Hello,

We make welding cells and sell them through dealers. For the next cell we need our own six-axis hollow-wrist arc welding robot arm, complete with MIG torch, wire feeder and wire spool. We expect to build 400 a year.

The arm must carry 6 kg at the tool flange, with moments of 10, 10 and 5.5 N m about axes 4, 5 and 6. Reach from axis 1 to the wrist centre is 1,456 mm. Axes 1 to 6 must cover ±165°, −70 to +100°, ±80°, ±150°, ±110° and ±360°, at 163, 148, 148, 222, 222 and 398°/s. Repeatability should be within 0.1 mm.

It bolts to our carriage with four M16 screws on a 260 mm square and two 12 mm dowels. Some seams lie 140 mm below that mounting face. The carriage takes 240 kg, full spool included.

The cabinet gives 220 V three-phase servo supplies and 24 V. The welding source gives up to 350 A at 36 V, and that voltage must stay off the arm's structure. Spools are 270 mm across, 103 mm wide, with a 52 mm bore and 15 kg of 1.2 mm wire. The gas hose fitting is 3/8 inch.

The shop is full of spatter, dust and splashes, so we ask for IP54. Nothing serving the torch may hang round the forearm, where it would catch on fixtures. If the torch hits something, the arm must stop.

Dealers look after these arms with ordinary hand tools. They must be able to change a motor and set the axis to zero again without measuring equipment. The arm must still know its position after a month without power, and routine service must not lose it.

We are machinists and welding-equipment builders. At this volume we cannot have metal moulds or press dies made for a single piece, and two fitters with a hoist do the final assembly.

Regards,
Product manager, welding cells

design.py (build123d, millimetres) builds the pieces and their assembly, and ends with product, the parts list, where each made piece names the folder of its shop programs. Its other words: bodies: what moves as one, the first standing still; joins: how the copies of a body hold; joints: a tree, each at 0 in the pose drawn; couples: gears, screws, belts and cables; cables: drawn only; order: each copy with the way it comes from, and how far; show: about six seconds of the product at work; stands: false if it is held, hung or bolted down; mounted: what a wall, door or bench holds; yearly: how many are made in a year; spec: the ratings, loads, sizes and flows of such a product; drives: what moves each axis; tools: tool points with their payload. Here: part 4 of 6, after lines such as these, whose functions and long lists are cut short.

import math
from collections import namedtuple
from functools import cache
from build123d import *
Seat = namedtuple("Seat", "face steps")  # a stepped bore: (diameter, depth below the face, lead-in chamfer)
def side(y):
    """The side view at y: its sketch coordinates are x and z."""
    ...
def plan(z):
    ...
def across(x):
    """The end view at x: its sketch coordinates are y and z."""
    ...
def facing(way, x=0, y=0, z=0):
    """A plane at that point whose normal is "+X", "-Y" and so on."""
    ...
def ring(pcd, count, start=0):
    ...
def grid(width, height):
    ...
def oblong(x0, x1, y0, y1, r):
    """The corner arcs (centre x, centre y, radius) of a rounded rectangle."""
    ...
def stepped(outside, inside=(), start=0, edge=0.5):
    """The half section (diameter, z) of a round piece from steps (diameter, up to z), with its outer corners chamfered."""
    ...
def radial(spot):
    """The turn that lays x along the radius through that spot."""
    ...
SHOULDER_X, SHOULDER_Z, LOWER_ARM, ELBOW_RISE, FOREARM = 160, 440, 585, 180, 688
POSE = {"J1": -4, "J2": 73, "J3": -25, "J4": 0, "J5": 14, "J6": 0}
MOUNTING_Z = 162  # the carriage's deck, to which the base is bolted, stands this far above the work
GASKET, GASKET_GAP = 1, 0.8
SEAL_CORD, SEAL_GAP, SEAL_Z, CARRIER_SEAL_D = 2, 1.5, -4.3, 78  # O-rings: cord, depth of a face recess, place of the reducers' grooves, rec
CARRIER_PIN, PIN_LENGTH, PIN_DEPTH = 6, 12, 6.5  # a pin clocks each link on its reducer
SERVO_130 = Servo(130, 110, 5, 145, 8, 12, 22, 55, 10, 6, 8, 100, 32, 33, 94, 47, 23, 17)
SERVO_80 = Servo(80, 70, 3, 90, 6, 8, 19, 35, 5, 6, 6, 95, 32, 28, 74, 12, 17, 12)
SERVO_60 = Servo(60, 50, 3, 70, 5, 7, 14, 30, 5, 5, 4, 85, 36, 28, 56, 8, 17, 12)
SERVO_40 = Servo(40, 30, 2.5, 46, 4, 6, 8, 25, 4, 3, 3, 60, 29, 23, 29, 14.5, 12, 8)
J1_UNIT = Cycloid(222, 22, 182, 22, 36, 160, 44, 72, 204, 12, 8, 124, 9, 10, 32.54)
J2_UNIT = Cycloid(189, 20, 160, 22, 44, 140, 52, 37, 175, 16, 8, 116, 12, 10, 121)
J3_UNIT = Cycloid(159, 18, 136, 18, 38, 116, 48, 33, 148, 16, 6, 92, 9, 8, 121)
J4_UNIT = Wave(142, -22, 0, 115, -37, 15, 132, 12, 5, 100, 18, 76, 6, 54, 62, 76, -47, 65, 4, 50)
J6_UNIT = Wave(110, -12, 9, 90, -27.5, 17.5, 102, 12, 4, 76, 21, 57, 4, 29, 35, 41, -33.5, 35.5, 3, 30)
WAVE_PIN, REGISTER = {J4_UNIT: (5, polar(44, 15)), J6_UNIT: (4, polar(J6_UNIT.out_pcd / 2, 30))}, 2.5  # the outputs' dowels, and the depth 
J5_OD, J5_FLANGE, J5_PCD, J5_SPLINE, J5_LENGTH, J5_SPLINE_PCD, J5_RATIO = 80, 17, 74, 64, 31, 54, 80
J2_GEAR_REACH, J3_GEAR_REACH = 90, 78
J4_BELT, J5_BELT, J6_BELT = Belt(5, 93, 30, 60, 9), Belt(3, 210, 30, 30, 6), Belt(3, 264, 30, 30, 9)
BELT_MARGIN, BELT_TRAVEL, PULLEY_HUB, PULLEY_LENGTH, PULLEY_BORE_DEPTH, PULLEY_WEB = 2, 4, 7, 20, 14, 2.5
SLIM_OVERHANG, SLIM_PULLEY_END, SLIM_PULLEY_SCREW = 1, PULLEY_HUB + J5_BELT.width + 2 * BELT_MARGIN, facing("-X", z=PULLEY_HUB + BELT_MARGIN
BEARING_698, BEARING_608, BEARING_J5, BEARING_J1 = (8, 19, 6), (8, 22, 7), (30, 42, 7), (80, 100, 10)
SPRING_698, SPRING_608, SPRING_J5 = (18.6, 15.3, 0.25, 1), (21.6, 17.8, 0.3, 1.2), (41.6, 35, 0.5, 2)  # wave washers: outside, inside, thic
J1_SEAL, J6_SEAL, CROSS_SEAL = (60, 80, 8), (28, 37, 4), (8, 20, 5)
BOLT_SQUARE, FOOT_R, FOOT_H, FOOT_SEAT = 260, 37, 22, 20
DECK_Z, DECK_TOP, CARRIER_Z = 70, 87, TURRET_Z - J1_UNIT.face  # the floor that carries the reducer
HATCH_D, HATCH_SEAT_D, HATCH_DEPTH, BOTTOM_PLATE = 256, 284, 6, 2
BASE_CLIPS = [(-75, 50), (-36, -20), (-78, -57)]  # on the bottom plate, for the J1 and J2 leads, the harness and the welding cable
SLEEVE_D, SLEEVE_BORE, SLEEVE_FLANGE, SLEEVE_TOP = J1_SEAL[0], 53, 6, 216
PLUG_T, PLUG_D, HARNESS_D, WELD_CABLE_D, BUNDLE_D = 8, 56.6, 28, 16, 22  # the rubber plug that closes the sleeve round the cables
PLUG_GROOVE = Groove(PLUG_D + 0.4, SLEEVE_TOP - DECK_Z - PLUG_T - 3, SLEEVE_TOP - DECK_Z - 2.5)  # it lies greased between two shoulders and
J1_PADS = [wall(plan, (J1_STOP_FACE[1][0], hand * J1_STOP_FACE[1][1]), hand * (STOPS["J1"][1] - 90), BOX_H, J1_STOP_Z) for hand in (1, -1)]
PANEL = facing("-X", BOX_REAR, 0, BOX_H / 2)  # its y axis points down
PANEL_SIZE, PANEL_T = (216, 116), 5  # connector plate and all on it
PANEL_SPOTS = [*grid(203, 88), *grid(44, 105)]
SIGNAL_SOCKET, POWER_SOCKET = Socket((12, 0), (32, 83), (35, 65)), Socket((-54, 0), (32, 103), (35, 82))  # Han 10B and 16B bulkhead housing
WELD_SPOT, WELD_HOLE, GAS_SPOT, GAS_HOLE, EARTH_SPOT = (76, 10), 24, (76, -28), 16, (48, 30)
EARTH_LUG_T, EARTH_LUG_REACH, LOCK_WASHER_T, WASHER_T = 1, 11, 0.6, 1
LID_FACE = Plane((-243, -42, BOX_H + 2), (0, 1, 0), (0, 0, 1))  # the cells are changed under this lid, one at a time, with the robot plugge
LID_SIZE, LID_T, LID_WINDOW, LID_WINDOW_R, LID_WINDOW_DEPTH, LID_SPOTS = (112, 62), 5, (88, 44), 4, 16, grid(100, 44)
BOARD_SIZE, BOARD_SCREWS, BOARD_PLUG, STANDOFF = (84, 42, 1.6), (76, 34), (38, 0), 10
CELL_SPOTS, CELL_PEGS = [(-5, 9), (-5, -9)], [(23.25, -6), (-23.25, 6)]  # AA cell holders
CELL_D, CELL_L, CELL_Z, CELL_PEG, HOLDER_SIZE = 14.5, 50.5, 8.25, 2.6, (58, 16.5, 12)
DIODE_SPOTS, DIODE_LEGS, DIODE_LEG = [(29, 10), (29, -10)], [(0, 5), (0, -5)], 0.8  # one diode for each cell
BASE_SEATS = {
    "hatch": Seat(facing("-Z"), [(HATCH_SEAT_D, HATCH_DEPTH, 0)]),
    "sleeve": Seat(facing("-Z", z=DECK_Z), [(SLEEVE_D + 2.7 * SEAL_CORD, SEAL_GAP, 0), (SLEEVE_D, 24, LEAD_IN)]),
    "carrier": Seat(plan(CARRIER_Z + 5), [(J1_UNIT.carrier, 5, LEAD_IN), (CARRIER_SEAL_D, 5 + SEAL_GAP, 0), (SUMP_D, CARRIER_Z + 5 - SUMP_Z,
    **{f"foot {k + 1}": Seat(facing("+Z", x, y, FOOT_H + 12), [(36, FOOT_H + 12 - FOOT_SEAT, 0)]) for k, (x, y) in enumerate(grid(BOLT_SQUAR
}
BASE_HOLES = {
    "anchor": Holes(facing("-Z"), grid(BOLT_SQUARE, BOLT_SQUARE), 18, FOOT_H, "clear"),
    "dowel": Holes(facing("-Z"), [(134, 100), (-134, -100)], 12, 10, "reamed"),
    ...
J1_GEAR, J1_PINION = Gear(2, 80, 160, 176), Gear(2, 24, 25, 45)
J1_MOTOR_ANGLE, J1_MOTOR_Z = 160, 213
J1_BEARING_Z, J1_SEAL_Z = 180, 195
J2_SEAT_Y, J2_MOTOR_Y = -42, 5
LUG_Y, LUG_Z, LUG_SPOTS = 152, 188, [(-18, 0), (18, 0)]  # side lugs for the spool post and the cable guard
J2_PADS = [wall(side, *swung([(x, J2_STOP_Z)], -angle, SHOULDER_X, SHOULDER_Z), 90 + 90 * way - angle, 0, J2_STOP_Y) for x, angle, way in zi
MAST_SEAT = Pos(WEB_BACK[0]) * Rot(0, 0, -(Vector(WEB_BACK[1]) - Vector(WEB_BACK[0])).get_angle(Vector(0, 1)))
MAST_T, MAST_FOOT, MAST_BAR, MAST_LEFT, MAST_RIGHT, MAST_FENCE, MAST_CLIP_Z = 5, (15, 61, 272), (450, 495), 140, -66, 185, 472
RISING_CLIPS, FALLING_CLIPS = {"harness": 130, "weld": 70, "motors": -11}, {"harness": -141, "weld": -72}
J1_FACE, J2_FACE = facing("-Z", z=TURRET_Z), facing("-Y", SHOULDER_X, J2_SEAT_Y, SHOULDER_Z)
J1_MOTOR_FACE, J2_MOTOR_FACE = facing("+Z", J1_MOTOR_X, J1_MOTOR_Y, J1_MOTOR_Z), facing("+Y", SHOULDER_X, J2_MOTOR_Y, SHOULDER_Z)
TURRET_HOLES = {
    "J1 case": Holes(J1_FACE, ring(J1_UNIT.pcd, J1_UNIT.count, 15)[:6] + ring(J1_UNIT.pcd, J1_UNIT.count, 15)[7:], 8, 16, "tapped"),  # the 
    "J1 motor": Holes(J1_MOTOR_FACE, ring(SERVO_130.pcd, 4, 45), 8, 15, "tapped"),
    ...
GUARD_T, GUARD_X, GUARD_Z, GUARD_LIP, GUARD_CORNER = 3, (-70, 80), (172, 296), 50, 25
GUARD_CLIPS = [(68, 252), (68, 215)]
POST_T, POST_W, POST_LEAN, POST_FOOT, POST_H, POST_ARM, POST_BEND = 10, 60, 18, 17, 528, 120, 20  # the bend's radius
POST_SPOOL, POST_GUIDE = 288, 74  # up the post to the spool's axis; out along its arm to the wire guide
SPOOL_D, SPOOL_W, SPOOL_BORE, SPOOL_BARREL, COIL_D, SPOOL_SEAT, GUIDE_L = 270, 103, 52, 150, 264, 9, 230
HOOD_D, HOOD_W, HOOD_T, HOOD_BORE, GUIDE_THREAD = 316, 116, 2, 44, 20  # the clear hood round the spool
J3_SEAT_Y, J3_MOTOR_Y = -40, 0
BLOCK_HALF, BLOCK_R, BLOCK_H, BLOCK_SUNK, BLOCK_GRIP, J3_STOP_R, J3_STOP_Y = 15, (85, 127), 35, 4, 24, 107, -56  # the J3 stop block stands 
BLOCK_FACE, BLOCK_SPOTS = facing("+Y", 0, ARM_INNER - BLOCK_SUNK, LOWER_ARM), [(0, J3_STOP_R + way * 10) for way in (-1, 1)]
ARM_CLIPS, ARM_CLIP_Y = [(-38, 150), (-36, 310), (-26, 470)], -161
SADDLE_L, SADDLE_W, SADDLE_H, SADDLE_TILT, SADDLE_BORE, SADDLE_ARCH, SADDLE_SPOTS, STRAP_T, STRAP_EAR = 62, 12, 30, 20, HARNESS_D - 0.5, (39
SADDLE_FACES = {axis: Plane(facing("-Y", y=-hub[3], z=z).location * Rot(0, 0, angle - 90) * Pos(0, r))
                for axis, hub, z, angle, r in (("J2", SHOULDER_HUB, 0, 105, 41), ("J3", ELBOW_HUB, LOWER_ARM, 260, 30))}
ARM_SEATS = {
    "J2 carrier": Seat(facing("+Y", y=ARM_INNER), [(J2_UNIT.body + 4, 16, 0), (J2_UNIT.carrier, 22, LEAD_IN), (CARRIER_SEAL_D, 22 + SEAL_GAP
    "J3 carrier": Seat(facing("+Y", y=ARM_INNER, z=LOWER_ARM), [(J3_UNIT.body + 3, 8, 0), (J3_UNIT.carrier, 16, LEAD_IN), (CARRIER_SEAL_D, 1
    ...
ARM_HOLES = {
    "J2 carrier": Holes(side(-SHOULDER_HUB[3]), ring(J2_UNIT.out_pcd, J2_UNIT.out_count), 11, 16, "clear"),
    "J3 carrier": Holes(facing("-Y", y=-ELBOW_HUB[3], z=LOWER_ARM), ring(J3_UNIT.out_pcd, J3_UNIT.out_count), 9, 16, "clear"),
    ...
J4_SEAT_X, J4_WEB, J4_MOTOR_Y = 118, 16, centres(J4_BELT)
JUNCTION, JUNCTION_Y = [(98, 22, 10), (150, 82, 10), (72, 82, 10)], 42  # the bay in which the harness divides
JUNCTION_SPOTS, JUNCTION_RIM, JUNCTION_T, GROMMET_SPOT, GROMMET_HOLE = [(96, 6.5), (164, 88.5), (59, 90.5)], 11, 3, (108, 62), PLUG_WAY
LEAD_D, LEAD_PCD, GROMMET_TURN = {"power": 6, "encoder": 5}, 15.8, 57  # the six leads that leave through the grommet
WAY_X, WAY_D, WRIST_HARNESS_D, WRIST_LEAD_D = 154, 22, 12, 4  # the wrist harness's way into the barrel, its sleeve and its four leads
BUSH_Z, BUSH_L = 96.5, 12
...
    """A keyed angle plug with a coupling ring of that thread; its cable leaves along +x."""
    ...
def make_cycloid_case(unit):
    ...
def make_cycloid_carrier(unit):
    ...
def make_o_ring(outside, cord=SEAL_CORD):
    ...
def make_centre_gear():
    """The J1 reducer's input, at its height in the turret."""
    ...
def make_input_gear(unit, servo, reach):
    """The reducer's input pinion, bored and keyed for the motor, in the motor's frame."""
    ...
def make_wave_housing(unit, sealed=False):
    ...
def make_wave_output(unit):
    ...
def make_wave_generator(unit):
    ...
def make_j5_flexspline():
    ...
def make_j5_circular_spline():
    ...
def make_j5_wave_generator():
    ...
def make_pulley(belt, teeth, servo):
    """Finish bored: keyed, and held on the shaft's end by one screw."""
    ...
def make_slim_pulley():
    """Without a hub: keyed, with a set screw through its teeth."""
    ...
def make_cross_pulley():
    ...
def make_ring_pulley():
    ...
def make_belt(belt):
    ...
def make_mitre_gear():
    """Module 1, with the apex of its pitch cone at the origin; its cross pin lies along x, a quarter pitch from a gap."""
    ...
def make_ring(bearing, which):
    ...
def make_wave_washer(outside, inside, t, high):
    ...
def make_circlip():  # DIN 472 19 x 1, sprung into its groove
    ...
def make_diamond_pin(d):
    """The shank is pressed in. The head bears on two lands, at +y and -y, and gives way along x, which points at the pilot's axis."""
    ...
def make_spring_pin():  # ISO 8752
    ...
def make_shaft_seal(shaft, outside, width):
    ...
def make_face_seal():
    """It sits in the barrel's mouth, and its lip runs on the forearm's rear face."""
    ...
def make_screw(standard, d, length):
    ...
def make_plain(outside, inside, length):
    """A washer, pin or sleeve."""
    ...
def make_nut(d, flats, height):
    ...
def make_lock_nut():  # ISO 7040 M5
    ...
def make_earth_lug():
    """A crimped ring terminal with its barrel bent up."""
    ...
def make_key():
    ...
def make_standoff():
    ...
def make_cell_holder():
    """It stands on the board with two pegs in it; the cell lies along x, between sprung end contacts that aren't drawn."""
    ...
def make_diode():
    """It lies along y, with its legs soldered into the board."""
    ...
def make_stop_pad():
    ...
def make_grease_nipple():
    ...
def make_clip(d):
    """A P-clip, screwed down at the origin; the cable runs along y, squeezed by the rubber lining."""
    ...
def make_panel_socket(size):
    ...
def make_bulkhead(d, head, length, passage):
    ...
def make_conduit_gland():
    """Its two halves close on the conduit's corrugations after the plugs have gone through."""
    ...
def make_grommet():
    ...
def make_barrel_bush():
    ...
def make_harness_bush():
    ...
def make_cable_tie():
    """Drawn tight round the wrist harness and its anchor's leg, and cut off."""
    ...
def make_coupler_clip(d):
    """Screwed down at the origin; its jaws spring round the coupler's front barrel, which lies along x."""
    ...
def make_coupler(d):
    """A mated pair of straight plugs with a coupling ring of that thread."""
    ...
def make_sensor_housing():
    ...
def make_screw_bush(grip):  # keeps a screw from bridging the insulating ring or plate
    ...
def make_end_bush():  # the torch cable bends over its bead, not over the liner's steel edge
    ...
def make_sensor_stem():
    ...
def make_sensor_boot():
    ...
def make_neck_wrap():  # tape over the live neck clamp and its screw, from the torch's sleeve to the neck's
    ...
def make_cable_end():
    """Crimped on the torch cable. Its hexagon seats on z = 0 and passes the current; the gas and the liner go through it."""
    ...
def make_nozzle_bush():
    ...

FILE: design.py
def make_contact_tip():
    with BuildPart() as tip:
        turned([(WIRE_D + 0.2, 30), (6, 30), (6, 38), (8, 38), (8, TIP_END - 8), (5, TIP_END), (WIRE_D + 0.2, TIP_END)])
    return tip.part


ROLL_Z = -(ROLL_D + WIRE_D) / 2


def make_feeder_frame():
    """Feed plate with its disc motor, gear case, pressure arm and wire guides; the wire runs along x."""
    with BuildPart() as frame:
        prism(side, oblong(-165, FRAME_FRONT, -52, 52, 14), -34, -10)
        for x, z in FEEDER_SPOTS:
            rod(PILLAR_FLATS, -10, BRACKET_Y - PILLAR_L, facing("+Y", x, 0, z))
        pierce(FEEDER_SPOTS, 6, 0, 14, side(BRACKET_Y - PILLAR_L))
        prism(side, [(-138, 40, 9), (-58, 46, 7)], -10, 12)
        rod(ROLL_D, -10, 8, facing("+Y", ROLL_X, 0, -ROLL_Z))
        for x0, x1 in ((-165, ROLL_X - 26), (ROLL_X + 26, FRAME_FRONT)):
            block(x0, x1, -10, 9, -9, 9)
        rod(14, WIRE_INLET, -165, facing("+X"))
        rod(3, WIRE_INLET, FRAME_FRONT, facing("+X"), Mode.SUBTRACT)
        turned([(0, -30), (20.2, -30), (20.2, -22), (12.1, -22), (12.1, 0), (0, 0)], facing("+Y", ROLL_X, 0, ROLL_Z), mode=Mode.SUBTRACT)
        pierce(CLAMP_SPOTS, 4, -12, 0, across(FRAME_FRONT))
        rod(8, -11, 1, KNOB, Mode.SUBTRACT)
        turned([(0, 0), (96, 0), (FEEDER_D - 8, 14), (FEEDER_D, 16), (FEEDER_D, 28), (FEEDER_D - 4, 29), (FEEDER_D, 30), (FEEDER_D, 44), (FEEDER_D - 12, 52), (50, 57), (44, 66), (0, 66)], FEEDER_AXIS)
        for spot in ring(FEEDER_D - 26, 6):
            rod(9, 50, 57, Plane(FEEDER_AXIS * Pos(spot)))
        for spot in BRUSH_SPOTS:
            rod(BRUSH_D + 3, 50, BRUSH_SEAT, Plane(FEEDER_AXIS * Pos(spot)))
        pierce(BRUSH_SPOTS, BRUSH_THREAD, BRUSH_SEAT - 8, BRUSH_SEAT, FEEDER_AXIS)
    return frame.part


@cache
def make_brush_cap():
    with BuildPart() as cap:
        turned([(0, -6), (BRUSH_THREAD, -6), (BRUSH_THREAD, 0), (BRUSH_D, 0), (BRUSH_D, 11, 2), (0, 11)])
    return cap.part


@cache
def make_feeder_insulator():
    with BuildPart() as pillar:
        hexagon(PILLAR_FLATS, 0, PILLAR_L)
        rod(6, -PILLAR_THREAD, 0)
        rod(6, PILLAR_L - PILLAR_THREAD, PILLAR_L, mode=Mode.SUBTRACT)
    return pillar.part


def make_feed_roll():
    with BuildPart() as roll:
        turned(stepped([(20, -22.1), (12, -8), (ROLL_D, 8), (18, 16)], start=-29.9))
    return roll.part


def make_pressure_knob():
    with BuildPart() as knob:
        turned(stepped([(8, 22), (22, 58)], start=-9, edge=1))
        pierce(ring(24, 10), 4, 22, 58)
    return knob.part


def make_power_clamp():
    """The housing of the rotary power joint, which takes up the torch cable's twist."""
    with BuildPart() as clamp:
        prism(across, oblong(-CLAMP_HALF, 16, -CLAMP_HALF, CLAMP_HALF, 4), FEEDER_FRONT, FEEDER_FRONT + CLAMP_L)
        rod(30, FEEDER_FRONT + CLAMP_L, 5, facing("+X"))
        add_socket(SIGNAL_PLUG_D, CLAMP_SOCKET)
        rod(16, 18, 36, facing("-Y", CLAMP_X, 0, 6))
        turned(stepped([(3, SWIVEL_START - 0.1), (14.06, -4.05), (24.2, 2.05), (18.06, 6)], start=FEEDER_FRONT, edge=0), facing("+X"), mode=Mode.SUBTRACT)
        pierce(CLAMP_SPOTS, SCREW_BUSH_D + 0.1, 0, CLAMP_L, across(FEEDER_FRONT))
        bore(Seat(VALVE, [(10, 10, 0), (2.5, CLAMP_HALF, 0)]))
    return clamp.part


def make_power_spindle():
    with BuildPart() as spindle:
        turned(stepped([(14, CLAMP_X - 2), (11, CLAMP_X + 2), (14, -4), (24, 2), (18, 7)], start=SWIVEL_START, edge=0.2))
        hexagon(22, 6.2, CLAMP_END)
        add_socket(SIGNAL_PLUG_D, SPINDLE_SOCKET)
        bore(Seat(plan(CLAMP_END), [*CABLE_SOCKET, (WIRE_SEAL[0], CLAMP_END - SWIVEL_START - 2, 0), (2, CLAMP_END - SWIVEL_START, 0)]))
        rod(2.5, -7, 7, facing("+Y", z=CLAMP_X), Mode.SUBTRACT)
    return spindle.part


def make_gas_valve():
    with BuildPart() as valve:
        prism(plan, oblong(-37, -9, -16, 14, 4), -CLAMP_HALF - VALVE_H, -CLAMP_HALF)
        add_socket(VALVE_PLUG_D, VALVE_SOCKET)
        rod(9, 16, 30, facing("-Y", CLAMP_X, 0, -30))
        rod(10, -8, 0, VALVE)
    return valve.part


def make_spool_spindle():
    with BuildPart() as spindle:
        turned(stepped([(HOOD_BORE - 0.2, HOOD_T), (60, 5), (24, 90), (34, 98)], [(10, 20), (0, 98)]))
    return spindle.part


def make_spool_hub():
    with BuildPart() as hub:
        turned(stepped([(110, SPOOL_SEAT), (SPOOL_BORE - 1, SPOOL_SEAT + SPOOL_W - 1), (48, SPOOL_SEAT + SPOOL_W + 14)], [(24.1, 90), (36, SPOOL_SEAT + SPOOL_W + 14)], 5))
    return hub.part


def make_spool_hood():
    with BuildPart() as hood:
        turned([(HOOD_BORE, 0), (HOOD_D - 4, 0, 8), (HOOD_D, HOOD_W), (HOOD_D - 2 * HOOD_T, HOOD_W), (HOOD_D - 4 - 2 * HOOD_T, HOOD_T, 8 - HOOD_T), (HOOD_BORE, HOOD_T)])
        prism(side, oblong(-85, -15, 20, HOOD_W - 14, 8), -HOOD_D / 2, -100, mode=Mode.SUBTRACT)  # the wire's way out
    return hood.part


def make_spool_nut():
    with BuildPart() as nut:
        turned(stepped([(76, 4), (64, 14)], [(48, 14)]))
        pierce(ring(70, 8), 12, 4, 14)
    return nut.part


def make_spool():  # ISO 544 S 270
    with BuildPart() as spool:
        turned(stepped([(SPOOL_D, 5), (SPOOL_BARREL, SPOOL_W - 5), (SPOOL_D, SPOOL_W)], [(SPOOL_BORE, SPOOL_W)], edge=1))
        for k in range(6):
            turned([(78, 5), (SPOOL_BARREL - 10, 5), (SPOOL_BARREL - 10, SPOOL_W), (78, SPOOL_W)], Plane.XY.rotated((0, 0, 60 * k)), 54, Mode.SUBTRACT)
    return spool.part


def make_wire_guide():
    with BuildPart() as guide:
        turned([(5, -34), (12, -34), (12, -20), (GUIDE_THREAD, -20), (GUIDE_THREAD, 0), (26, 0), (26, 40), (18, 50), (14, GUIDE_L), (5, GUIDE_L)])
    return guide.part


# ================================================================ places
def at(link, plane=Plane.XY, z=0, turn=0, spot=(0, 0)):
    return link * plane.location * Pos(*spot, z) * Rot(0, 0, turn)


FLIP = Rot(180, 0, 0)
BASE = Pos(0, 0, MOUNTING_Z) * Rot(0, 0, -90)
TURRET = BASE * Rot(0, 0, POSE["J1"])
ARM = TURRET * Pos(SHOULDER_X, 0, SHOULDER_Z) * Rot(0, POSE["J2"], 0)
ELBOW = ARM * Pos(0, 0, LOWER_ARM) * Rot(0, POSE["J3"], 0)
FEEDER = ELBOW * Pos(0, 0, ELBOW_RISE)
FORE = FEEDER * Pos(FOREARM, 0, 0) * Rot(POSE["J4"], 0, 0)
WRIST = FORE * Rot(0, POSE["J5"], 0)
TORCH = WRIST * Rot(POSE["J6"], 0, 0)
TOOL, TIP = at(TORCH, facing("+X")), TORCH * Pos(NECK_START, 0, 0) * NECK_END

PANEL_IN, PANEL_OUT = at(BASE, PANEL, GASKET_GAP), at(BASE, PANEL, GASKET_GAP + PANEL_T)
LID = at(BASE, LID_FACE, GASKET_GAP)
BOARD = at(LID, z=-STANDOFF) * FLIP
EARTHS = [at(PANEL_IN, spot=EARTH_SPOT) * FLIP, at(BASE, BASE_HOLES["earth"].face, turn=90, spot=BASE_HOLES["earth"].spots[0])]  # on bare metal
SWIVEL = at(FEEDER, facing("+X"))
CABLE_ENDS = [at(TOOL, z=TORCH_X), at(SWIVEL, z=CLAMP_END) * FLIP]
POST = TURRET * Pos(0, LUG_Y, LUG_Z) * Rot(0, -POST_LEAN, 0)
SPINDLE, GUIDE = at(POST, facing("+Y", 0, POST_T, POST_SPOOL)), POST * Pos(0, POST_GUIDE, POST_H)
ROLL = at(FEEDER, facing("+Y", ROLL_X, 0, ROLL_Z))
J1_CASE, J2_CASE, J3_CASE, J4_CASE, J6_CASE = at(TURRET, J1_FACE), at(TURRET, J2_FACE), at(ELBOW, J3_FACE), at(ELBOW, J4_FACE), at(WRIST, J6_FACE, -J6_UNIT.flange_from)
J4_OUTPUT = at(FORE, facing("+X", J4_SEAT_X - FOREARM))
J5_PLATE, J6_PLATE = at(FORE, FOREARM_HOLES["right plate"].face), at(FORE, FOREARM_HOLES["left plate"].face, turn=180)

# angles at which teeth meet gaps
LAY_ANGLE = (POSE["J5"] - J6_BELT_ANGLE) % (360 / MITRE_TEETH)
J6_GEAR_ANGLE = ((180 - LAY_ANGLE) * LAY_PINION.teeth + 180) / J6_GEAR.teeth

SERVOS = {"J1": SERVO_130, "J2": SERVO_130, "J3": SERVO_80, "J4": SERVO_60, "J5": SERVO_40, "J6": SERVO_40}
MOTOR = {"J1": at(TURRET, J1_MOTOR_FACE, turn=180) * FLIP, "J2": at(TURRET, J2_MOTOR_FACE) * FLIP, "J3": at(ELBOW, J3_MOTOR_FACE, turn=90) * FLIP, "J4": at(ELBOW, J4_MOTOR_FACE) * FLIP,
         "J5": at(J5_PLATE, turn=90, spot=(PLATE_MOTOR, 0)), "J6": at(J6_PLATE, turn=90, spot=(PLATE_MOTOR, 0))}
ROTOR_ANGLE = {"J1": 180 / J1_PINION.teeth - J1_MOTOR_ANGLE, "J2": 0, "J3": 0, "J4": 180 / J4_BELT.driver, "J5": J5_BELT_ANGLE - 90, "J6": J6_BELT_ANGLE - 90}
ROTOR = {axis: at(MOTOR[axis], turn=ROTOR_ANGLE[axis]) for axis in MOTOR}
DRIVER = {axis: at(ROTOR[axis], z=SERVOS[axis].shaft_l - depth) for axis, depth in (("J4", PULLEY_BORE_DEPTH), ("J5", SLIM_PULLEY_END - SLIM_OVERHANG), ("J6", PULLEY_BORE_DEPTH))}
DRIVEN = {"J4": at(FEEDER, facing("-X", J4_SEAT_X + J4_UNIT.in_end + PULLEY_HUB + 2)), "J5": at(FORE, facing("-Y"), FOREARM_HALF - SLIM_PULLEY_END, J5_BELT_ANGLE),
          "J6": at(FORE, facing("+Y"), PULLEY_Y, J6_BELT_ANGLE)}
CROSS, LAY = at(FORE, facing("+Y"), LAY_Y, J6_BELT_ANGLE), at(WRIST, facing("+X", 0, LAY_Y), turn=LAY_ANGLE)
J6_WAVE = at(J6_CASE, turn=J6_GEAR_ANGLE)
PLUG_ANGLE = {"J1": (65, 90), "J2": (180, 180), "J3": (180, 180), "J4": (270, 225), "J5": (60, 90), "J6": (60, 90)}
PLUG = {(axis, which): at(MOTOR[axis], servo_socket(SERVOS[axis], which), turn=turn) for axis in MOTOR for which, turn in zip(("power", "encoder"), PLUG_ANGLE[axis])}
HARNESS_CLIP = at(TURRET, facing("+Y", GUARD_CLIPS[0][0], -LUG_Y, GUARD_CLIPS[0][1]), turn=90)
WELD_CLIPS = [at(TURRET, facing("+Y", GUARD_CLIPS[1][0], -LUG_Y, GUARD_CLIPS[1][1]), turn=90), *(at(ARM, side(ARM_CLIP_Y), spot=spot) for spot in ARM_CLIPS)]
FLOOR_CLIPS = [at(BASE, BASE_HOLES["hatch"].face, GASKET_GAP, turn=turn, spot=spot) * FLIP for spot, turn in zip(BASE_CLIPS, (90, -90, -90))]
JUNCTION_COVER = at(ELBOW, side(JUNCTION_Y + GASKET_GAP + JUNCTION_T))
GROMMET = at(JUNCTION_COVER, turn=GROMMET_TURN, spot=GROMMET_SPOT)
COUPLER_CLIP = {(axis, which): at(FORE, facing(way, x + COUPLER_SCREW, 0, z), POCKET_Y) for axis, way in (("J5", "+Y"), ("J6", "-Y")) for which, (x, z) in COUPLER_SPOTS.items()}
COUPLER = {name: at(clip, facing("+X", -COUPLER_SCREW, 0, COUPLER_RISE)) for name, clip in COUPLER_CLIP.items()}
MAST = TURRET * MAST_SEAT
RISING = {name: at(MAST, MAST_HOLES["rising"].face, spot=(y, 0)) for name, y in RISING_CLIPS.items()}
FALLING = {name: at(MAST, MAST_HOLES["falling"].face, spot=(x, 0)) for name, x in FALLING_CLIPS.items()}
SADDLES = [at(ARM, face) for face in SADDLE_FACES.values()]
COIL_ANCHOR = {"elbow": at(ELBOW, ELBOW_HOLES["anchor"].face, turn=ANCHOR_ANGLE) * Pos(ANCHOR_R["elbow"], 0),
               "forearm": at(FORE, FOREARM_HOLES["anchor"].face, turn=-ANCHOR_ANGLE) * Pos(ANCHOR_R["forearm"], 0)}
VALVE_PLUG, SIGNAL_PLUGS = at(FEEDER, VALVE_SOCKET, turn=-90), [at(FEEDER, CLAMP_SOCKET, turn=90), at(SWIVEL, SPINDLE_SOCKET, turn=90), at(TOOL, SENSOR_SOCKET)]
SQUEEZED = (GASKET_GAP - GASKET) / 2


def on(link, holes, grip=0):
    """A place over each of these holes."""
    return [at(link, holes.face, grip, spot=spot) for spot in holes.spots]


def round_(place, spots, z):
    return [at(place, z=z, spot=spot) for spot in spots]


STOP_BLOCK = at(ARM, BLOCK_FACE)
STOP_PADS = [at(link, face) for link, faces in ((BASE, J1_PADS), (TURRET, J2_PADS), (STOP_BLOCK, [holes.face for holes in BLOCK_STUDS])) for face in faces]
CARRIER_PINS = [on(link, holes, -PIN_LENGTH / 2)[0] * radial(*holes.spots) for link, holes in ((BASE, BASE_HOLES["carrier pin"]), (ARM, ARM_HOLES["J2 pin"]), (ARM, ARM_HOLES["J3 pin"]))]
ANCHORS = round_(BASE, BASE_HOLES["anchor"].spots, FOOT_SEAT)
GREASE_PORTS = [on(TURRET, TURRET_HOLES["J1 grease"]), on(TURRET, TURRET_HOLES["J2 grease"]), on(ELBOW, ELBOW_HOLES["J3 grease"])]
CAP, BUTTON, GRUB, PULLEY_GRIP = "ISO4762", "ISO7380", "ISO4026", PULLEY_BORE_DEPTH + PULLEY_WEB
# Cap screws are class 12.9. All screws are set with medium thread locker, which also seals the grease ports; it is not listed as a join
SCREWS = {  # name: body, standard, thread, length, places
    "J1 carrier screw": ("base", CAP, 10, 35, on(BASE, BASE_HOLES["carrier"])),
    "Sleeve screw": ("base", CAP, 5, 16, on(BASE, BASE_HOLES["sleeve"], SLEEVE_FLANGE)),
    "Bottom plate screw": ("base", BUTTON, 5, 10, on(BASE, BASE_HOLES["hatch"], GASKET_GAP + BOTTOM_PLATE)),
    "Connector plate screw": ("base", CAP, 5, 12, round_(PANEL_OUT, PANEL_SPOTS, 0)),
    "Socket screw": ("base", CAP, 4, 8, round_(PANEL_OUT, PANEL_HOLES["socket"].spots, 4)),
    "Earth screw": ("base", CAP, 5, 8, [at(earth, z=LOCK_WASHER_T + EARTH_LUG_T + WASHER_T) for earth in EARTHS]),
    "Floor clip screw": ("base", BUTTON, 5, 10, [at(clip * FLIP, z=BOTTOM_PLATE) for clip in FLOOR_CLIPS]),
    "Board screw": ("base", CAP, 3, 6, round_(BOARD, grid(*BOARD_SCREWS), BOARD_SIZE[2])),
    "Lid screw": ("base", CAP, 4, 12, round_(LID, LID_SPOTS, LID_T)),
    "J1 drain screw": ("base", GRUB, 16, 16, on(BASE, BASE_HOLES["drain"])),
    "Anchor bolt": ("base", CAP, 16, 50, [at(anchor, z=3) for anchor in ANCHORS]),
    "J1 case screw": ("turret", CAP, 8, 35, on(TURRET, TURRET_HOLES["J1 case"], J1_UNIT.flange)),
    "J1 motor screw": ("turret", CAP, 8, 25, on(TURRET, TURRET_HOLES["J1 motor"], SERVO_130.flange)),
    "J1 pinion screw": ("J1 rotor", CAP, 8, 16, [at(ROTOR["J1"], z=SERVO_130.shaft_l + 2)]),
    "J2 case screw": ("turret", CAP, 8, 35, on(TURRET, TURRET_HOLES["J2 case"], J2_UNIT.flange)),
    "J2 motor screw": ("turret", CAP, 8, 25, on(TURRET, TURRET_HOLES["J2 motor"], SERVO_130.flange)),
    "J2 gear screw": ("J2 rotor", CAP, 8, 40, [at(ROTOR["J2"], z=J2_GEAR_REACH - 10)]),
    "J1 vent screw": ("turret", GRUB, 8, 10, GREASE_PORTS[0][1:]),
    "J2 vent screw": ("turret", BUTTON, 8, 10, GREASE_PORTS[1][1:]),
    "Guard screw": ("turret", CAP, 6, 12, on(TURRET, TURRET_HOLES["guard"], GUARD_T)),
    "Guard clip screw": ("turret", BUTTON, 5, 12, [at(clip * FLIP, z=GUARD_T) for clip in (HARNESS_CLIP, WELD_CLIPS[0])]),
    "Mast screw": ("turret", CAP, 5, 12, on(TURRET, TURRET_HOLES["mast"], MAST_T)),
    "Mast clip screw": ("turret", BUTTON, 5, 8, on(MAST, MAST_HOLES["rising"], 2)),
    "Fence clip screw": ("turret", BUTTON, 5, 8, on(MAST, MAST_HOLES["falling"], 2)),
    "Post screw": ("turret", CAP, 10, 25, on(TURRET, TURRET_HOLES["post"], POST_T)),
    "Spindle screw": ("turret", CAP, 10, 25, [at(SPINDLE * FLIP, z=POST_T)]),
    "J2 carrier screw": ("lower arm", CAP, 10, 30, on(ARM, ARM_HOLES["J2 carrier"])),
    "J3 carrier screw": ("lower arm", CAP, 8, 30, on(ARM, ARM_HOLES["J3 carrier"])),
    "J3 stop screw": ("lower arm", CAP, 8, 40, on(ARM, ARM_HOLES["J3 stop"], BLOCK_GRIP)),
    "Grease drain screw": ("lower arm", BUTTON, 8, 10, on(ARM, ARM_HOLES["J2 grease"]) + on(ARM, ARM_HOLES["J3 grease"])),
    "Arm clip screw": ("lower arm", BUTTON, 5, 10, on(ARM, ARM_HOLES["clip"], 2)),
    "Saddle screw": ("lower arm", CAP, 5, 45, [place for saddle in SADDLES for place in round_(saddle, SADDLE_SPOTS, SADDLE_H + STRAP_EAR)]),
    "J3 case screw": ("elbow", CAP, 6, 30, on(ELBOW, ELBOW_HOLES["J3 case"], J3_UNIT.flange)),
    "J3 motor screw": ("elbow", CAP, 6, 20, on(ELBOW, ELBOW_HOLES["J3 motor"], SERVO_80.flange)),
    "J3 gear screw": ("J3 rotor", CAP, 6, 45, [at(ROTOR["J3"], z=J3_GEAR_REACH - 10)]),
    "J3 vent screw": ("elbow", BUTTON, 8, 10, GREASE_PORTS[2][1:]),
    "J4 case screw": ("elbow", CAP, 5, 35, on(ELBOW, ELBOW_HOLES["J4 case"], -J4_UNIT.flange_from)),
    "J4 motor screw": ("elbow", CAP, 5, 25, on(ELBOW, ELBOW_HOLES["J4 motor"], SERVO_60.flange)),
    "J4 motor pulley screw": ("J4 rotor", CAP, 4, 10, [at(DRIVER["J4"], z=PULLEY_GRIP)]),
    "J4 ring pulley screw": ("J4 input", CAP, 4, 16, round_(DRIVEN["J4"], ring(J4_UNIT.in_pcd, 6), PULLEY_LENGTH)),
    "Belt cover screw": ("elbow", CAP, 4, 16, on(ELBOW, ELBOW_HOLES["belt cover"], GASKET_GAP + BELT_COVER_T)),
    "J4 liner screw": ("elbow", CAP, 4, 10, on(at(ELBOW, REAR_FACE, GASKET_GAP), BELT_COVER_HOLES["liner"], 4)),

    "Bracket screw": ("elbow", CAP, 6, 12, on(at(ELBOW, REAR_FACE, GASKET_GAP), BELT_COVER_HOLES["bracket"], BRACKET_T)),
    "Feeder screw": ("elbow", CAP, 6, 16, [at(FEEDER, facing("+Y", x, BRACKET_Y + BRACKET_T, z)) for x, z in FEEDER_SPOTS]),
    "Power clamp screw": ("elbow", CAP, 4, 45, round_(SWIVEL, CLAMP_SPOTS, FEEDER_FRONT + CLAMP_L + SCREW_BUSH_HEAD)),
    "Junction screw": ("elbow", BUTTON, 4, 12, on(ELBOW, ELBOW_HOLES["junction"], GASKET_GAP + JUNCTION_T)),
    "Conduit screw": ("elbow", CAP, 4, 12, on(ELBOW, ELBOW_HOLES["conduit"], 5)),
    "Elbow anchor screw": ("elbow", BUTTON, 4, 10, on(ELBOW, ELBOW_HOLES["anchor"], ANCHOR_T)),
    "Forearm anchor screw": ("forearm", BUTTON, 4, 10, on(FORE, FOREARM_HOLES["anchor"], ANCHOR_T)),
    "Left clip screw": ("forearm", BUTTON, 3, 8, on(FORE, FOREARM_HOLES["left clip"], 1.5)),
    "Right clip screw": ("forearm", BUTTON, 3, 8, on(FORE, FOREARM_HOLES["right clip"], 1.5)),
    "J4 shaft screw": ("forearm", CAP, 6, 20, round_(J4_OUTPUT, ring(J4_UNIT.out_pcd, 6), J4_UNIT.face + J4_FOOT)),
    "Forearm screw": ("forearm", CAP, 6, 25, round_(at(FORE, facing("+X")), FOREARM_HOLES["J4 shaft"].spots, FOREARM_WALL_X)),
    "J5 motor screw": ("forearm", CAP, 4, 10, [place * FLIP for place in round_(J5_PLATE, PLATE_HOLES.spots, -SERVO_40.flange)]),
    "J6 motor screw": ("forearm", CAP, 4, 10, [place * FLIP for place in round_(J6_PLATE, PLATE_HOLES.spots, -SERVO_40.flange)]),
    "J5 plate screw": ("forearm", CAP, 4, 12, on(FORE, FOREARM_HOLES["right plate"], PLATE_T)),
    "J6 plate screw": ("forearm", CAP, 4, 12, on(FORE, FOREARM_HOLES["left plate"], PLATE_T)),
    "J5 cap screw": ("forearm", CAP, 4, 12, on(FORE, FOREARM_HOLES["right cap"], CAP_GRIP)),
    "J6 cap screw": ("forearm", CAP, 4, 12, on(FORE, FOREARM_HOLES["left cap"], CAP_GRIP)),
    "J5 spline screw": ("forearm", BUTTON, 3, 10, on(at(FORE, side(-CAP_Y)), J5_SPLINE_HOLES)),
    "Right cover screw": ("forearm", BUTTON, 4, 10, [at(FORE, facing("-Y", x, 0, z), COVER_Y + RIGHT_COVER_T) for x, z in COVER_SPOTS + COVER_NOSE_SPOTS]),
    "Left cover screw": ("forearm", CAP, 4, 12, [at(FORE, facing("+Y", x, 0, z), COVER_Y + COVER_GRIP) for x, z in COVER_SPOTS + COVER_NOSE_SPOTS]),
    "J5 motor pulley screw": ("J5 rotor", GRUB, 3, 6, [at(DRIVER["J5"], SLIM_PULLEY_SCREW, SHAFT_D / 2 + 6)]),
    "J6 motor pulley screw": ("J6 rotor", CAP, 3, 8, [at(DRIVER["J6"], z=PULLEY_GRIP)]),
    "J5 pulley screw": ("J5 input", GRUB, 3, 6, [at(DRIVEN["J5"], SLIM_PULLEY_SCREW, SHAFT_D / 2 + 6)]),
    "J6 pulley screw": ("cross shaft", BUTTON, 3, 8, [at(DRIVEN["J6"], z=CROSS_BORE_DEPTH + CROSS_WEB_T)]),
    "J5 flange screw": ("wrist", CAP, 3, 22, on(WRIST, WRIST_HOLES["J5 flange"], J5_FLANGE)),
    "Trunnion screw": ("wrist", CAP, 3, 10, on(WRIST, WRIST_HOLES["trunnion"], 4)),
    "Lay bearing screw": ("wrist", BUTTON, 4, 10, on(WRIST, WRIST_HOLES["lay bearing"], KEEPER_T)),
    "Wrist inlet screw": ("wrist", GRUB, 8, 8, on(WRIST, WRIST_HOLES["grease inlet"])),
    "Wrist outlet screw": ("wrist", GRUB, 8, 8, on(WRIST, WRIST_HOLES["grease outlet"])),
    "J6 case screw": ("wrist", CAP, 4, 30, on(WRIST, WRIST_HOLES["J6 case"], J6_UNIT.flange_to - J6_UNIT.flange_from)),
    "J6 gear screw": ("J6 input", CAP, 3, 10, round_(J6_WAVE * FLIP, ring(J6_UNIT.in_pcd, 6), J6_GEAR_WEB - J6_UNIT.in_end)),
    "Tool flange screw": ("flange", CAP, 4, 12, round_(TOOL, ring(J6_UNIT.out_pcd, 6), FLANGE_X + FLANGE_GRIP)),
    "Sensor screw": ("flange", CAP, 4, 35, round_(TOOL, TOOL_SPOTS, SENSOR_X + SENSOR_GRIP + SCREW_BUSH_HEAD)),
    "Neck screw": ("flange", CAP, 4, 25, on(TOOL, PINCH_HOLES[0])),
}


def screws(name):
    _, standard, d, length, places = SCREWS[name]
    return [place * make_screw(standard, d, length) for place in places]


def plugs(which, *axes):
    return [PLUG[axis, which] * make_plug(socket_d(SERVOS[axis], which)) for axis in axes]


CARRIER_SEATS = [(BASE, BASE_SEATS["carrier"]), (ARM, ARM_SEATS["J2 carrier"]), (ARM, ARM_SEATS["J3 carrier"])]
SMALL_BEARINGS = [at(CROSS, z=MITRE_BACK), at(CROSS, z=PULLEY_Y - LAY_Y - BEARING_698[2])]
PINION_BEARING, MITRE_BEARING = at(LAY, z=GEAR_ROOM_X - BEARING_608[2]), at(LAY, z=MITRE_BACK)
J5_BEARING = at(WRIST, facing("+Y"), CAP_Y + 2 - BEARING_J5[2])

if __name__ == "__main__":
    assembly = Compound(children=[
        BASE * make_base(),  # Base-1
        at(BASE, BASE_HOLES["hatch"].face, SQUEEZED) * make_bottom_gasket(),  # Bottom gasket-1
        at(BASE, BASE_HOLES["hatch"].face, GASKET_GAP) * make_bottom_plate(),  # Bottom plate-1
        *[anchor * make_plain(30, 17, 3) for anchor in ANCHORS],  # Anchor washer
        at(BASE, z=DECK_Z) * make_cable_sleeve(),  # Cable sleeve-1
        at(BASE, z=DECK_Z + PLUG_GROOVE.start) * make_sleeve_plug(),  # Sleeve plug-1
        at(BASE, z=DECK_Z + SEAL_GAP / 2) * make_o_ring(SLEEVE_D + 2 * SEAL_CORD),  # Sleeve flange seal-1
        *[at(link, seat.face, SEAL_GAP / 2 - depth) * make_o_ring(d) for link, seat in CARRIER_SEATS for d, depth, _ in seat.steps if d == CARRIER_SEAL_D],  # Carrier seal
        *[at(MOTOR[axis], z=SERVO_130.spigot_h + SEAL_GAP / 2) * make_o_ring(SERVO_130.spigot) for axis in ("J1", "J2")],  # Large motor seal
        at(MOTOR["J3"], z=SERVO_80.spigot_h + SEAL_GAP / 2) * make_o_ring(SERVO_80.spigot),  # J3 motor seal-1
        at(BASE, PANEL, SQUEEZED) * make_connector_gasket(),  # Connector gasket-1
        PANEL_IN * make_connector_plate(),  # Connector plate-1
        at(PANEL_OUT, spot=SIGNAL_SOCKET.spot) * make_panel_socket(SIGNAL_SOCKET),  # Signal socket-1
        at(PANEL_OUT, spot=POWER_SOCKET.spot) * make_panel_socket(POWER_SOCKET),  # Power socket-1
        at(PANEL_OUT, spot=WELD_SPOT) * make_bulkhead(WELD_HOLE, 32, 26, 10),  # Welding socket-1
        at(PANEL_IN, spot=WELD_SPOT, turn=30) * FLIP * make_nut(WELD_HOLE, 30, 6),  # Welding socket nut-1
        at(PANEL_OUT, spot=GAS_SPOT) * make_bulkhead(GAS_HOLE, 22, 20, 5),  # Gas port-1
        at(PANEL_IN, spot=GAS_SPOT, turn=30) * FLIP * make_nut(GAS_HOLE, 19, 5),  # Gas port nut-1
        *[place * make_standoff() for place in round_(BOARD, grid(*BOARD_SCREWS), -STANDOFF)],  # Standoff
        *[earth * make_plain(10, 5.3, LOCK_WASHER_T) for earth in EARTHS],  # Earth lock washer
        *[at(earth, z=LOCK_WASHER_T) * make_earth_lug() for earth in EARTHS],  # Earth lug
        *[at(earth, z=LOCK_WASHER_T + EARTH_LUG_T) * make_plain(10, 5.3, WASHER_T) for earth in EARTHS],  # Earth washer
        at(BASE, LID_FACE, SQUEEZED) * make_lid_gasket(),  # Lid gasket-1
        LID * make_battery_lid(),  # Battery lid-1
        BOARD * make_battery_board(),  # Battery board-1
        *[at(BOARD, z=BOARD_SIZE[2], spot=spot) * make_cell_holder() for spot in CELL_SPOTS],  # Cell holder
        *[at(BOARD, facing("+X", x - CELL_L / 2, y, BOARD_SIZE[2] + CELL_Z)) * make_plain(CELL_D, 0, CELL_L) for x, y in CELL_SPOTS],  # Lithium cell
        *[at(BOARD, z=BOARD_SIZE[2], spot=spot) * make_diode() for spot in DIODE_SPOTS],  # Diode
        *[place * make_stop_pad() for place in STOP_PADS],  # Stop pad
        STOP_BLOCK * make_stop_block(),  # Stop block-1
        *[place * make_diamond_pin(CARRIER_PIN) for place in CARRIER_PINS],  # Carrier pin
        *[ports[0] * make_grease_nipple() for ports in GREASE_PORTS],  # Grease nipple
        J1_CASE * make_cycloid_case(J1_UNIT),  # J1 reducer case-1
        at(BASE, J1_FACE) * make_cycloid_carrier(J1_UNIT),  # J1 reducer carrier-1
        at(TURRET, turn=J1_MOTOR_ANGLE) * make_centre_gear(),  # J1 centre gear-1
        at(J1_CASE, z=SEAL_Z) * make_o_ring(J1_UNIT.body),  # J1 case seal-1
        at(TURRET, z=J1_BEARING_Z) * make_ring(BEARING_J1, "outer"),  # Centre gear bearing outer-1
        at(TURRET, z=J1_BEARING_Z) * make_ring(BEARING_J1, "inner"),  # Centre gear bearing inner-1
        at(TURRET, z=J1_SEAL_Z) * make_shaft_seal(*J1_SEAL),  # Sleeve seal-1
        at(ROTOR["J1"], z=SERVO_130.collar) * make_j1_pinion(),  # J1 pinion-1
        at(ROTOR["J1"], z=SERVO_130.shaft_l) * make_plain(24, 8.4, 2),  # Pinion washer-1
        TURRET * make_turret(),  # Turret-1
        TURRET * Pos(0, -LUG_Y, 0) * make_cable_guard(),  # Cable guard-1
        MAST * make_cable_mast(),  # Cable mast-1
        *[place * make_clip(HARNESS_D) for place in (HARNESS_CLIP, RISING["harness"], FALLING["harness"])],  # Conduit clip
        *[place * make_clip(BUNDLE_D) for place in (*FLOOR_CLIPS[:2], RISING["motors"])],  # Harness clip
        *[place * make_clip(WELD_CABLE_D) for place in (*WELD_CLIPS, FLOOR_CLIPS[2], RISING["weld"], FALLING["weld"])],  # Cable clip
        *[at(clip, z=2) * make_lock_nut() for clip in (HARNESS_CLIP, WELD_CLIPS[0], *FLOOR_CLIPS)],  # Clip nut
        *[MOTOR[axis] * make_stator(SERVO_130) for axis in ("J1", "J2")],  # Large motor stator
        *[ROTOR[axis] * make_rotor(SERVO_130) for axis in ("J1", "J2")],  # Large motor rotor
        *[MOTOR[axis] * make_brake(SERVO_130) for axis in ("J1", "J2")],  # Large motor brake
        *[MOTOR[axis] * make_encoder(SERVO_130) for axis in ("J1", "J2")],  # Large motor encoder
        MOTOR["J3"] * make_stator(SERVO_80),  # J3 motor stator-1
        ROTOR["J3"] * make_rotor(SERVO_80),  # J3 motor rotor-1
        MOTOR["J3"] * make_brake(SERVO_80),  # J3 motor brake-1
        MOTOR["J3"] * make_encoder(SERVO_80),  # J3 motor encoder-1
        MOTOR["J4"] * make_stator(SERVO_60),  # J4 motor stator-1
        ROTOR["J4"] * make_rotor(SERVO_60),  # J4 motor rotor-1
        MOTOR["J4"] * make_brake(SERVO_60),  # J4 motor brake-1
        MOTOR["J4"] * make_encoder(SERVO_60),  # J4 motor encoder-1
        *[MOTOR[axis] * make_stator(SERVO_40) for axis in ("J5", "J6")],  # Wrist motor stator
        *[ROTOR[axis] * make_rotor(SERVO_40) for axis in ("J5", "J6")],  # Wrist motor rotor
        *[MOTOR[axis] * make_brake(SERVO_40) for axis in ("J5", "J6")],  # Wrist motor brake
        *[MOTOR[axis] * make_encoder(SERVO_40) for axis in ("J5", "J6")],  # Wrist motor encoder
        *plugs("power", "J1", "J2"),  # Large plug
        *plugs("power", "J3", "J4"),  # Medium plug
        *plugs("power", "J5", "J6"),  # Small plug
        *plugs("encoder", "J1", "J2"),  # Large encoder plug
        *plugs("encoder", "J3", "J4"),  # Medium encoder plug
        *plugs("encoder", "J5", "J6"),  # Small encoder plug
        J2_CASE * make_cycloid_case(J2_UNIT),  # J2 reducer case-1
        at(ARM, side(J2_SEAT_Y)) * make_cycloid_carrier(J2_UNIT),  # J2 reducer carrier-1
        ROTOR["J2"] * make_input_gear(J2_UNIT, SERVO_130, J2_GEAR_REACH),  # J2 input gear-1
        at(J2_CASE, z=SEAL_Z) * make_o_ring(J2_UNIT.body),  # J2 case seal-1
        ARM * make_lower_arm(),  # Lower arm-1
        *[place * make_conduit_saddle() for place in SADDLES],  # Conduit saddle
        *[place * make_conduit_strap() for place in SADDLES],  # Conduit strap
        J3_CASE * make_cycloid_case(J3_UNIT),  # J3 reducer case-1
        at(ARM, side(J3_SEAT_Y), spot=(0, LOWER_ARM)) * make_cycloid_carrier(J3_UNIT),  # J3 reducer carrier-1
        ROTOR["J3"] * make_input_gear(J3_UNIT, SERVO_80, J3_GEAR_REACH),  # J3 input gear-1
        at(J3_CASE, z=SEAL_Z) * make_o_ring(J3_UNIT.body),  # J3 case seal-1
        ELBOW * make_elbow_housing(),  # Elbow housing-1
        at(ELBOW, CONDUIT_FACE) * make_conduit_gland(),  # Conduit gland-1
        at(ELBOW, side(JUNCTION_Y + GASKET_GAP), SQUEEZED) * make_junction_gasket(),  # Junction gasket-1
        JUNCTION_COVER * make_junction_cover(),  # Junction cover-1
        ELBOW * Pos(WAY_X, 0, BUSH_Z) * make_barrel_bush(),  # Barrel bush-1
        at(FEEDER, facing("+X")) * make_coil_liner(),  # Coil liner-1
        *[place * make_harness_anchor() for place in COIL_ANCHOR.values()],  # Harness anchor
        *[place * Pos(0, y) * make_cable_tie() for place in COIL_ANCHOR.values() for _, y in ANCHOR_SPOTS],  # Cable tie
        at(ELBOW, ELBOW_SEATS["J4 seal"].face) * make_face_seal(),  # J4 seal-1
        at(ELBOW, REAR_FACE, SQUEEZED) * make_belt_gasket(),  # Belt gasket-1
        GROMMET * make_grommet(),  # Grommet-1
        at(ELBOW, ELBOW_SEATS["J4 motor"].face) * make_nut_plate(),  # Nut plate-1
        J4_CASE * make_wave_housing(J4_UNIT),  # J4 reducer housing-1
        J4_OUTPUT * make_wave_output(J4_UNIT),  # J4 reducer output-1
        J4_CASE * make_wave_generator(J4_UNIT),  # J4 wave generator-1
        DRIVER["J4"] * make_pulley(J4_BELT, J4_BELT.driver, SERVO_60),  # J4 motor pulley-1
        DRIVEN["J4"] * make_ring_pulley(),  # J4 ring pulley-1
        DRIVEN["J4"] * make_belt(J4_BELT),  # J4 belt-1
        at(ELBOW, REAR_FACE, GASKET_GAP) * make_belt_cover(),  # Belt cover-1
        at(FEEDER, facing("+X", BRACKET_X)) * make_j4_liner(),  # J4 liner-1
        at(J4_OUTPUT, z=J4_UNIT.face) * make_j4_shaft(),  # J4 shaft-1
        at(J4_OUTPUT, z=J4_UNIT.face + J4_FOOT + 1.5) * make_plain(J4_WAIST + 2 * SHAFT_WRAP_T, J4_WAIST, J4_SHAFT_L - J4_NOSE - J4_FOOT - 3),  # Glide tape-1
        *[at(J4_OUTPUT, z=J4_UNIT.face + z - PIN_LENGTH / 2, spot=WAVE_PIN[J4_UNIT][1]) * radial(WAVE_PIN[J4_UNIT][1]) * make_diamond_pin(WAVE_PIN[J4_UNIT][0]) for z in (0, J4_SHAFT_L)],  # J4 pin
        FORE * make_forearm(),  # Forearm-1
        at(FORE, HARNESS_FACE) * make_harness_bush(),  # Harness bush-1
        *[COUPLER_CLIP[axis, "power"] * make_coupler_clip(SERVO_40.power) for axis in ("J5", "J6")],  # Power coupler clip
        *[COUPLER_CLIP[axis, "encoder"] * make_coupler_clip(SERVO_40.signal) for axis in ("J5", "J6")],  # Encoder coupler clip
        *[COUPLER[axis, "power"] * make_coupler(SERVO_40.power) for axis in ("J5", "J6")],  # Power coupler
        *[COUPLER[axis, "encoder"] * make_coupler(SERVO_40.signal) for axis in ("J5", "J6")],  # Encoder coupler
        *[place * make_motor_plate() for place in (J5_PLATE, J6_PLATE)],  # Motor plate
        *[place * make_slim_pulley() for place in (at(DRIVER["J5"], z=PULLEY_HUB + SLIM_PULLEY_END) * FLIP, DRIVEN["J5"])],  # J5 pulley
        DRIVEN["J5"] * make_belt(J5_BELT),  # J5 belt-1
        DRIVER["J6"] * make_pulley(J6_BELT, J6_BELT.driver, SERVO_40),  # J6 motor pulley-1
        DRIVEN["J6"] * make_cross_pulley(),  # J6 pulley-1
        DRIVEN["J6"] * make_belt(J6_BELT),  # J6 belt-1
        at(FORE, facing("-Y"), CAP_Y) * make_j5_cap(),  # J5 cap-1
        at(FORE, facing("+Y"), CAP_Y) * make_j6_cap(),  # J6 cap-1
        *[at(FORE, side(hand * (FOREARM_HALF + GASKET_GAP / 2) + GASKET / 2)) * make_cover_gasket() for hand in (-1, 1)],  # Cover gasket
        at(FORE, facing("-Y"), COVER_Y) * make_right_cover(),  # Right cover-1
        at(FORE, facing("+Y"), COVER_Y) * make_left_cover(),  # Left cover-1
        at(WRIST, J5_FACE) * make_j5_flexspline(),  # J5 reducer output-1
        at(FORE, J5_FACE) * make_j5_circular_spline(),  # J5 circular spline-1
        at(FORE, J5_FACE, turn=J5_BELT_ANGLE) * make_j5_wave_generator(),  # J5 wave generator-1
        WRIST * make_wrist_housing(),  # Wrist housing-1
        at(WRIST, facing("+Y"), WRIST_HALF) * make_trunnion(),  # Trunnion-1
        J5_BEARING * make_ring(BEARING_J5, "outer"),  # Trunnion bearing outer-1
        J5_BEARING * make_ring(BEARING_J5, "inner"),  # Trunnion bearing inner-1
        *[place * make_ring(BEARING_698, "outer") for place in SMALL_BEARINGS],  # Shaft bearing outer
        *[place * make_ring(BEARING_698, "inner") for place in SMALL_BEARINGS],  # Shaft bearing inner
        PINION_BEARING * make_ring(BEARING_608, "outer"),  # Pinion bearing outer-1
        PINION_BEARING * make_ring(BEARING_608, "inner"),  # Pinion bearing inner-1
        MITRE_BEARING * make_ring(BEARING_608, "outer"),  # Mitre bearing outer-1
        MITRE_BEARING * make_ring(BEARING_608, "inner"),  # Mitre bearing inner-1
        CROSS * make_cross_shaft(),  # Cross shaft-1
        at(WRIST, facing("+Y"), WRIST_HALF + CROSS_SEAL_Z) * make_shaft_seal(*CROSS_SEAL),  # Cross shaft seal-1
        CROSS * make_key(),  # Key-1
        LAY * make_lay_shaft(),  # Lay shaft-1
        LAY * make_lay_spacer(),  # Lay spacer-1
        *[place * make_mitre_gear() for place in (CROSS, LAY)],  # Mitre gear
        *[at(place, facing("+X", PIN_LENGTH / 2, 0, MITRE_PIN_Z), turn=90) * make_spring_pin() for place in (CROSS, LAY)],  # Mitre pin

        at(MITRE_BEARING, z=-SPRING_608[3]) * make_wave_washer(*SPRING_608),  # Lay shaft wave washer-1
        at(WRIST, LAY_SEAT.face) * make_bearing_keeper(),  # Bearing keeper-1
        at(SMALL_BEARINGS[0], z=-SPRING_698[3]) * make_wave_washer(*SPRING_698),  # Cross shaft wave washer-1
        at(SMALL_BEARINGS[0], z=-SPRING_698[3] - 1, turn=90) * make_circlip(),  # Circlip-1
        at(J5_BEARING, z=BEARING_J5[2]) * make_wave_washer(*SPRING_J5),  # Trunnion wave washer-1
        at(J6_WAVE, z=J6_UNIT.in_end - J6_GEAR_WEB) * make_j6_gear(),  # J6 gear-1
        J6_CASE * make_wave_housing(J6_UNIT, True),  # J6 reducer housing-1
        at(J6_CASE, z=J6_UNIT.flange_from + SEAL_Z) * make_o_ring(J6_UNIT.body),  # J6 case seal-1
        at(WRIST, facing("+Y"), WRIST_HALF + sum(TRUNNION_GROOVE[1:]) / 2) * make_o_ring(MITRE_ROOM),  # Trunnion seal-1
        at(TORCH, J6_FACE, -J6_UNIT.flange_from) * make_wave_output(J6_UNIT),  # J6 reducer output-1
        J6_WAVE * make_wave_generator(J6_UNIT),  # J6 wave generator-1
        at(WRIST, facing("-X", GEAR_ROOM_X)) * make_shaft_seal(*J6_SEAL),  # Liner seal-1
        at(TOOL, z=FLANGE_X) * make_j6_liner(),  # J6 liner-1
        at(TOOL, z=FLANGE_X + SEAL_GAP / 2) * make_o_ring(LINER_LAND + 2 * SEAL_CORD),  # Liner head seal-1
        at(TOOL, z=FLANGE_X - LINER_L) * make_end_bush(),  # Liner end bush-1
        at(TOOL, z=FLANGE_X) * make_tool_flange(),  # Tool flange-1
        at(TOOL, z=FLANGE_X + FLANGE_T - FLANGE_HOLES["pin"].depth, spot=TOOL_PIN) * make_plain(4, 0, TOOL_PIN_L),  # Tool pin-1
        at(TOOL, z=FLANGE_X - PIN_LENGTH / 2, spot=WAVE_PIN[J6_UNIT][1]) * make_plain(WAVE_PIN[J6_UNIT][0], 0, PIN_LENGTH),  # J6 pin-1
        at(TOOL, z=FLANGE_X + FLANGE_T) * make_insulating_ring(),  # Insulating ring-1
        TOOL * make_sensor_housing(),  # Collision sensor-1
        *[place * make_screw_bush(SENSOR_GRIP + INSULATOR_T) for place in round_(TOOL, TOOL_SPOTS, SENSOR_X + SENSOR_GRIP)],  # Screw bush
        TOOL * make_sensor_stem(),  # Sensor stem-1
        TOOL * make_sensor_boot(),  # Sensor boot-1
        TOOL * make_torch_body(),  # Torch body-1
        TOOL * make_torch_sleeve(),  # Torch sleeve-1
        *[place * make_cable_end() for place in CABLE_ENDS],  # Cable end
        *[at(place, z=CABLE_SEAL_Z) * make_o_ring(CABLE_SOCKET[2][0], GAS_CORD) for place in CABLE_ENDS],  # Cable seal
        at(TOOL, z=sum(NECK_GROOVE[1:]) / 2) * make_o_ring(NECK_D + 2 * GAS_CORD, GAS_CORD),  # Neck seal-1
        TORCH * Pos(NECK_START, 0, 0) * swan_neck(NECK_CLAMP[1] - NECK_START, NECK_SLEEVE_D, NECK_D - 0.4),  # Neck sleeve-1
        at(TOOL, TORCH_KEY.face, -TORCH_KEY.depth) * make_plain(TORCH_KEY.d, 0, 6),  # Torch pin-1
        TOOL * make_torch_nut(),  # Torch nut-1
        TORCH * Pos(NECK_START, 0, 0) * make_torch_neck(),  # Torch neck-1
        TOOL * make_neck_wrap(),  # Neck wrap-1
        TIP * make_nozzle_bush(),  # Nozzle bush-1
        TIP * make_gas_diffuser(),  # Gas diffuser-1
        TIP * make_contact_tip(),  # Contact tip-1
        TIP * make_gas_nozzle(),  # Gas nozzle-1
        FEEDER * Pos(BRACKET_X, 0, 0) * make_feeder_bracket(),  # Feeder bracket-1
        FEEDER * make_feeder_frame(),  # Feeder frame-1
